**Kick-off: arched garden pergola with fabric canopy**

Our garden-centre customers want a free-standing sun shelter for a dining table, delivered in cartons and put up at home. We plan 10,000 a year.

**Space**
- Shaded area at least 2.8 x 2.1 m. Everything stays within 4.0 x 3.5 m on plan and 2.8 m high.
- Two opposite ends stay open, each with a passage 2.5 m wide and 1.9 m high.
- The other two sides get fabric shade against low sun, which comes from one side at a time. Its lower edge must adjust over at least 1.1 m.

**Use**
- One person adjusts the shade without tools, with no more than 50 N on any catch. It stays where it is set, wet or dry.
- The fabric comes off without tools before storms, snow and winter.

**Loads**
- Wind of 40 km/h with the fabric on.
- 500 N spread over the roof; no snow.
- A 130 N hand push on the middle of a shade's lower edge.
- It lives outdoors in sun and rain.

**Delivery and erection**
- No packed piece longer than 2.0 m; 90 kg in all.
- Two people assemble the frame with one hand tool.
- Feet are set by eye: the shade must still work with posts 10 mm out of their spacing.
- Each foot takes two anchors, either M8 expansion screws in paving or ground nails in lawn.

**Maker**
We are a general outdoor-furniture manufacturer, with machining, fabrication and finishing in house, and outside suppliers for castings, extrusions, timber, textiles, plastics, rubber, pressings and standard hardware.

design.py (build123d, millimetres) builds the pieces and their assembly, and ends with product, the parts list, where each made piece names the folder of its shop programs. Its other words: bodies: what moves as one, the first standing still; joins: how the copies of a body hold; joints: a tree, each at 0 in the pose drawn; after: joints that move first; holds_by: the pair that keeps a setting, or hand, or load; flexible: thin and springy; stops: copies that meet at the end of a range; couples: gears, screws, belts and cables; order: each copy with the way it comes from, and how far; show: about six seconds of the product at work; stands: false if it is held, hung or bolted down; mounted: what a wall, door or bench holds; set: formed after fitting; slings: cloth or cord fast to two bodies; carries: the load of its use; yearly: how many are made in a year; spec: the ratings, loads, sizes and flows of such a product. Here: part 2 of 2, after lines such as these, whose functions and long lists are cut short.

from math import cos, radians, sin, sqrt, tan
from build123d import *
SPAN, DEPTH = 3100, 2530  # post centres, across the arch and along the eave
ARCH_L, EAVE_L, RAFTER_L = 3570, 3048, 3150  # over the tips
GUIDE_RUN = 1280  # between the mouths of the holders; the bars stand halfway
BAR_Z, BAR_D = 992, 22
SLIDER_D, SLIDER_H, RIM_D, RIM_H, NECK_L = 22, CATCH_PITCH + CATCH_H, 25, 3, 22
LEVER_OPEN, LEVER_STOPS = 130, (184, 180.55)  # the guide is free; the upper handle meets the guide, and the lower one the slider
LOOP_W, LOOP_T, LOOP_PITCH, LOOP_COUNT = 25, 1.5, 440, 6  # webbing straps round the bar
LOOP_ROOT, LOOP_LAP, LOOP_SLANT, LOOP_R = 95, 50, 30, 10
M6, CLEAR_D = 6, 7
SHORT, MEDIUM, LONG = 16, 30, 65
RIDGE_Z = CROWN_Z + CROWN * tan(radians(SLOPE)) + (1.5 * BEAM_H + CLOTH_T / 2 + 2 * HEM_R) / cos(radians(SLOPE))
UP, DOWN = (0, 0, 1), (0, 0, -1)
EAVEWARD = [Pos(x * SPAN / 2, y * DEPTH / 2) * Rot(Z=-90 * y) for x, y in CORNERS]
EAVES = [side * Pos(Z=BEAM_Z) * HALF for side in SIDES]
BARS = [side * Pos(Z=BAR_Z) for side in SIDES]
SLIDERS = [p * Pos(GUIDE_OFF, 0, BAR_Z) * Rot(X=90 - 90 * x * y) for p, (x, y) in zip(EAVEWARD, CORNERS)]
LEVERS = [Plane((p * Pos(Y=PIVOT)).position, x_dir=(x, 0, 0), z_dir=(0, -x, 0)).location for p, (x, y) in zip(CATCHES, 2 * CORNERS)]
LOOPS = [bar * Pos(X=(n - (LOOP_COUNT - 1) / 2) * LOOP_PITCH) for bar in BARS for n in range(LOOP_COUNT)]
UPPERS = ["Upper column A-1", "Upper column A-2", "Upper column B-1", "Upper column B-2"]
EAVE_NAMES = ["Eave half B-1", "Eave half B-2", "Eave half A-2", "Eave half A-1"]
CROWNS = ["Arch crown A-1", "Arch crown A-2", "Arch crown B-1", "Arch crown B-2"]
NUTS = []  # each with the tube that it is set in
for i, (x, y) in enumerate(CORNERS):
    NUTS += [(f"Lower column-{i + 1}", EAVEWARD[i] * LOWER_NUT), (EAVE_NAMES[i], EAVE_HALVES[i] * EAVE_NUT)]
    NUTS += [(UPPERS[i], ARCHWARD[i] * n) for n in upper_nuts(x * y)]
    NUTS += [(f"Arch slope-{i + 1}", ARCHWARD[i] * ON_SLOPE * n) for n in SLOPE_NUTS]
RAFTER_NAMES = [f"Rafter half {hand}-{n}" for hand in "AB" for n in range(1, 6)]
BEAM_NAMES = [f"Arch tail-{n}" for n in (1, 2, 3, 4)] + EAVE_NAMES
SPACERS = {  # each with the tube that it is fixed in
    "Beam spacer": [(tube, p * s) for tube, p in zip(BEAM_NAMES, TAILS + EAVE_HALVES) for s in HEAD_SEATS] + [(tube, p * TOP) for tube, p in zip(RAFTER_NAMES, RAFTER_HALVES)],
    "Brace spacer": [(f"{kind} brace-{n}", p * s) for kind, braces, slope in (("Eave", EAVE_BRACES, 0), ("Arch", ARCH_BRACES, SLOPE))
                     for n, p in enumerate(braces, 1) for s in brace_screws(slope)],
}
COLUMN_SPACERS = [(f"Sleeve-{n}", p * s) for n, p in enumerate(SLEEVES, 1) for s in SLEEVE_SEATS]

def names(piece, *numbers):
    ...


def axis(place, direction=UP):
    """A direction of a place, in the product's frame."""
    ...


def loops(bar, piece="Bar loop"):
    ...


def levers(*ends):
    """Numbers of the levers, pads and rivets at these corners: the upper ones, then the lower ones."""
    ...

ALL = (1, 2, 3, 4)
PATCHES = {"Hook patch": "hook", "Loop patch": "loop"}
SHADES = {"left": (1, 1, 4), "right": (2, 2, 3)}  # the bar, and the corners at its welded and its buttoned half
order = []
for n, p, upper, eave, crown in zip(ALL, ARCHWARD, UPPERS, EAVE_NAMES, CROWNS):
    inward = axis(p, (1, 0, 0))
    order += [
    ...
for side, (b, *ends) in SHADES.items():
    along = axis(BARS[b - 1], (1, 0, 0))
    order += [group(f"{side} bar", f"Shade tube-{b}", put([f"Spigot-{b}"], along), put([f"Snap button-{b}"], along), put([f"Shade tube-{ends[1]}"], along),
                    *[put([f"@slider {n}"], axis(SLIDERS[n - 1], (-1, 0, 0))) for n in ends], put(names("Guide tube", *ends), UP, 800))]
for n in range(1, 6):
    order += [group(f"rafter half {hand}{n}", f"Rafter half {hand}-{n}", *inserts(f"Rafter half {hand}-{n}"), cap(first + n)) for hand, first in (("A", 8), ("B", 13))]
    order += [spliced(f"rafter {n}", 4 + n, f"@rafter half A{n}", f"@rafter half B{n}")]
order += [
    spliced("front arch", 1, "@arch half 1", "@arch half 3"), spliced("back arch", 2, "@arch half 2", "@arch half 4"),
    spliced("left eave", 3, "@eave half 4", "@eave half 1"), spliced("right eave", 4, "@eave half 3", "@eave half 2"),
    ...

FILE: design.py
GREY, ORANGE, PLASTIC = "#8793a3 paint", "#dc9d1b paint", "#8e8e8e plastic"
STEEL, SHEET = "mild steel S235", "steel DC01"

# Once coated, the upper columns are printed at eye level with a warning not to hang on the frame
MADE = {
    "Base plate": (SHEET, ORANGE), "Top plate": (SHEET, GREY), "Splice channel": (SHEET, "zinc steel"),
    **dict.fromkeys(["Lower column", "Upper column A", "Upper column B", "Eave half A", "Eave half B", "Arch tail", "Arch slope", "Arch crown A",
                     "Arch crown B", "Rafter half A", "Rafter half B", "Eave brace", "Arch brace"], (STEEL, GREY)),
    **dict.fromkeys(["Guide tube", "Shade tube"], (STEEL, "#858585 paint")), "Spigot": ("structural steel S355", "#858585 paint"),
    **dict.fromkeys(SPACERS, (STEEL, "zinc steel")), "Column spacer": ("cold-heading steel C10C", "zinc steel"),
    # The plastics are UV-stabilised grades
    **dict.fromkeys(["Upper holder", "Lower holder", "Slider"], ("PA6", PLASTIC)), "Cam lever": ("PA6-GF30", PLASTIC),
    "Sleeve": ("PP", "#a9a9ad plastic"), "Tip cap": ("PP", "#404040 plastic"), "Brake pad": ("rubber EPDM", "black rubber"),
    # Woven polyester of 180 g/m2 with stitched hems, and polyester webbing
    **dict.fromkeys(["Roof panel", "Side panel", "Bar loop"], ("fabric", "#dc9d1b fabric")),
}
STROKE = [(SLIDER_H - GUIDE_RUN) / 2, (GUIDE_RUN - SLIDER_H) / 2]

product = {
    "name": "Arched garden pergola with fabric canopy",
    "yearly": 10000,
    "pieces": {
        **{name: {"folder": name.lower().replace(" ", "_"), "material": material, "finish": finish} for name, (material, finish) in MADE.items()},
        # The screws have a locking patch on their threads
        **{f"Screw M6x{length}": {"bought": f"ISO7380 M6x{length}", "finish": "zinc steel"} for length in (SHORT, MEDIUM, LONG)},
        **{patch: {"bought": f"sew-on {kind} tape {LOOP_W} mm, {LOOP_LAP} long", "material": "fabric", "finish": "#dc9d1b fabric", "grams": 0.4} for patch, kind in PATCHES.items()},
        "Washer": {"bought": "ISO7089 M6", "finish": "zinc steel"},
        "Rivet nut": {"bought": "blind rivet nut M6, small countersunk head, sheet 1-3, steel", "material": "zinc steel", "finish": "zinc steel", "grams": 3.36,
                      "threads": [{"male": False, "d": M6, "pitch": 1, "from": [0, 0, -7.4], "to": [0, 0, -13.9]}]},
        "Snap button": {"bought": "tube snap button 6 mm, single, long, for 17 x 3 tube", "material": "spring steel", "finish": "zinc steel", "grams": 3.7, "flexible": True},
        "Lever rivet": {"bought": "semi-tubular rivet DIN 6791 4 x 22, steel", "material": "zinc steel", "finish": "zinc steel", "grams": 2.3, "set": True},
    },
    "bodies": {
        "frame": names("Base plate", *ALL),
        **{f"{side} bar": [f"Spigot-{b}", f"Snap button-{b}", f"Side panel-{b}", *loops(b), *[copy for patch in PATCHES for copy in loops(b, patch)],
                           *[copy for piece in ("Shade tube", "Slider") for copy in names(piece, *ends)],
                           *[copy for piece in ("Brake pad", "Lever rivet") for copy in names(piece, *levers(*ends))]] for side, (b, *ends) in SHADES.items()},
        **{f"lever {n}": [f"Cam lever-{n}"] for n in levers(*ALL)},
    },
    "joins": [
        *[[f"Rivet nut-{n}", tube, "crimp"] for n, (tube, _) in enumerate(NUTS, 1)],  # set with a mandrel, which folds them onto the wall
        *[[f"{piece}-{n}", tube, "crimp"] for piece, places in SPACERS.items() for n, (tube, _) in enumerate(places, 1)],  # a punch expands the end in its hole
        *[[f"Column spacer-{n}", sleeve, "press"] for n, (sleeve, _) in enumerate(COLUMN_SPACERS, 1)],
        *[[f"Top plate-{n}", upper, "weld"] for n, upper in zip(ALL, UPPERS)],  # TIG seams
        *[[f"Arch slope-{n}", end, "weld"] for n, crown in zip(ALL, CROWNS) for end in (f"Arch tail-{n}", crown)],  # TIG mitres
        *[[f"Tip cap-{n}", tube, "snap"] for n, tube in enumerate(BEAM_NAMES + RAFTER_NAMES, 1)],
        *[[f"Spigot-{b}", f"Shade tube-{b}", "weld"] for b in (1, 2)],  # plug welds
        *[[f"Slider-{n}", f"Shade tube-{n}", "press"] for n in ALL],  # a light push fit; the guides keep the plugs in
        *[[f"Lever rivet-{m}", f"Slider-{n}", "stake"] for n in ALL for m in levers(n)],
        *[[f"Bar loop-{n + 1}", f"Side panel-{n // LOOP_COUNT + 1}", "sew"] for n in range(len(LOOPS))],
        *[[f"{patch}-{n + 1}", f"Bar loop-{n + 1}", "sew"] for patch in PATCHES for n in range(len(LOOPS))],
        *[[f"Side panel-{n}", "Roof panel-1", "sew"] for n in (1, 2)],
        *[["Roof panel-1", f"Rafter half {hand}-{n}", "rests"] for hand in "AB" for n in ALL],
    ],
    "joints": [
        *[{"name": f"{side} shade", "type": "slide", "on": "frame", "moves": f"{side} bar", "at": SLIDERS[ends[0] - 1].position, "axis": UP, "range": STROKE,
           "after": {f"lever {n}": LEVER_OPEN for n in levers(*ALL)}, "holds_by": [f"Brake pad-{ends[0]}", f"Guide tube-{ends[0]}"]} for side, (_, *ends) in SHADES.items()],
        *[{"name": f"lever {n}", "type": "hinge", "on": f"{side} bar", "moves": f"lever {n}", "at": LEVERS[n - 1].position, "axis": axis(LEVERS[n - 1]), "range": [0, LEVER_STOPS[n > 4]],
           "holds_by": [f"Cam lever-{n}", f"Brake pad-{n}"]} for side, (_, *ends) in SHADES.items() for n in levers(*ends)],
    ],
    # The canopy's one length ties the two shades: it slides over the rafters, and one falls as far as the other rises
    "couples": [{"follows": "right shade", "drive": "left shade", "ratio": -1, "between": ["Side panel-2", "Side panel-1"]}],
    "stops": [
        *[{"joint": f"{side} shade", "at": end, "between": [f"Slider-{n}", f"{holder} holder-{n}"]} for side, (_, n, _) in SHADES.items() for end, holder in zip(STROKE, ("Lower", "Upper"))],
        *[{"joint": f"lever {m}", "at": 0, "between": [f"Cam lever-{m}", f"Slider-{n}"]} for n in ALL for m in levers(n)],
        *[{"joint": f"lever {m}", "at": end, "between": [f"Cam lever-{m}", f"{stop}-{n}"]} for n in ALL for m, end, stop in zip(levers(n), LEVER_STOPS, ("Guide tube", "Slider"))],
    ],
    "carries": [{"on": RAFTER_NAMES, "newtons": 500}],
    "stands": False, "mounted": names("Base plate", *ALL),  # two anchors hold each foot to the ground
    "spec": {"size": [ARCH_L, RAFTER_L, round(RIDGE_Z)], "loads": [
        # Wind of 40 km/h: 270 N on each shade, half at its eave and half along its bar, which the roof's lift also pulls up with 300 N
        *[{"on": EAVE_NAMES[b - 1], "newtons": 135, "way": [1, 0, 0], "at": EAVES[b - 1].position} for b in (1, 2)],
        *[{"on": f"Shade tube-{n}", "newtons": 165, "way": Vector(135, 0, 300).normalized(), "at": (p * Pos(DEPTH / 4, 0, BAR_Z)).position} for n, p in zip(ALL, EAVEWARD)],
        *[{"on": f"Shade tube-{b}", "newtons": 130, "way": [1, 0, 0], "at": BARS[b - 1].position} for b in (1, 2)]]},  # in still air, a hand's push on a bar's middle
    "slings": [[f"Side panel-{b}", "frame", f"{side} bar"] for side, (b, *_) in SHADES.items()],
    "order": order,
    "show": [
        {"move": {f"lever {n}": LEVER_OPEN for n in levers(*ALL)}, "seconds": 1},
        {"move": {"left shade": 550}, "seconds": 1.5},
        {"move": {"left shade": -550}, "seconds": 2},
        {"move": {"left shade": 0}, "seconds": 1},
        {"move": {f"lever {n}": 0 for n in levers(*ALL)}, "seconds": 0.8},
    ],
}
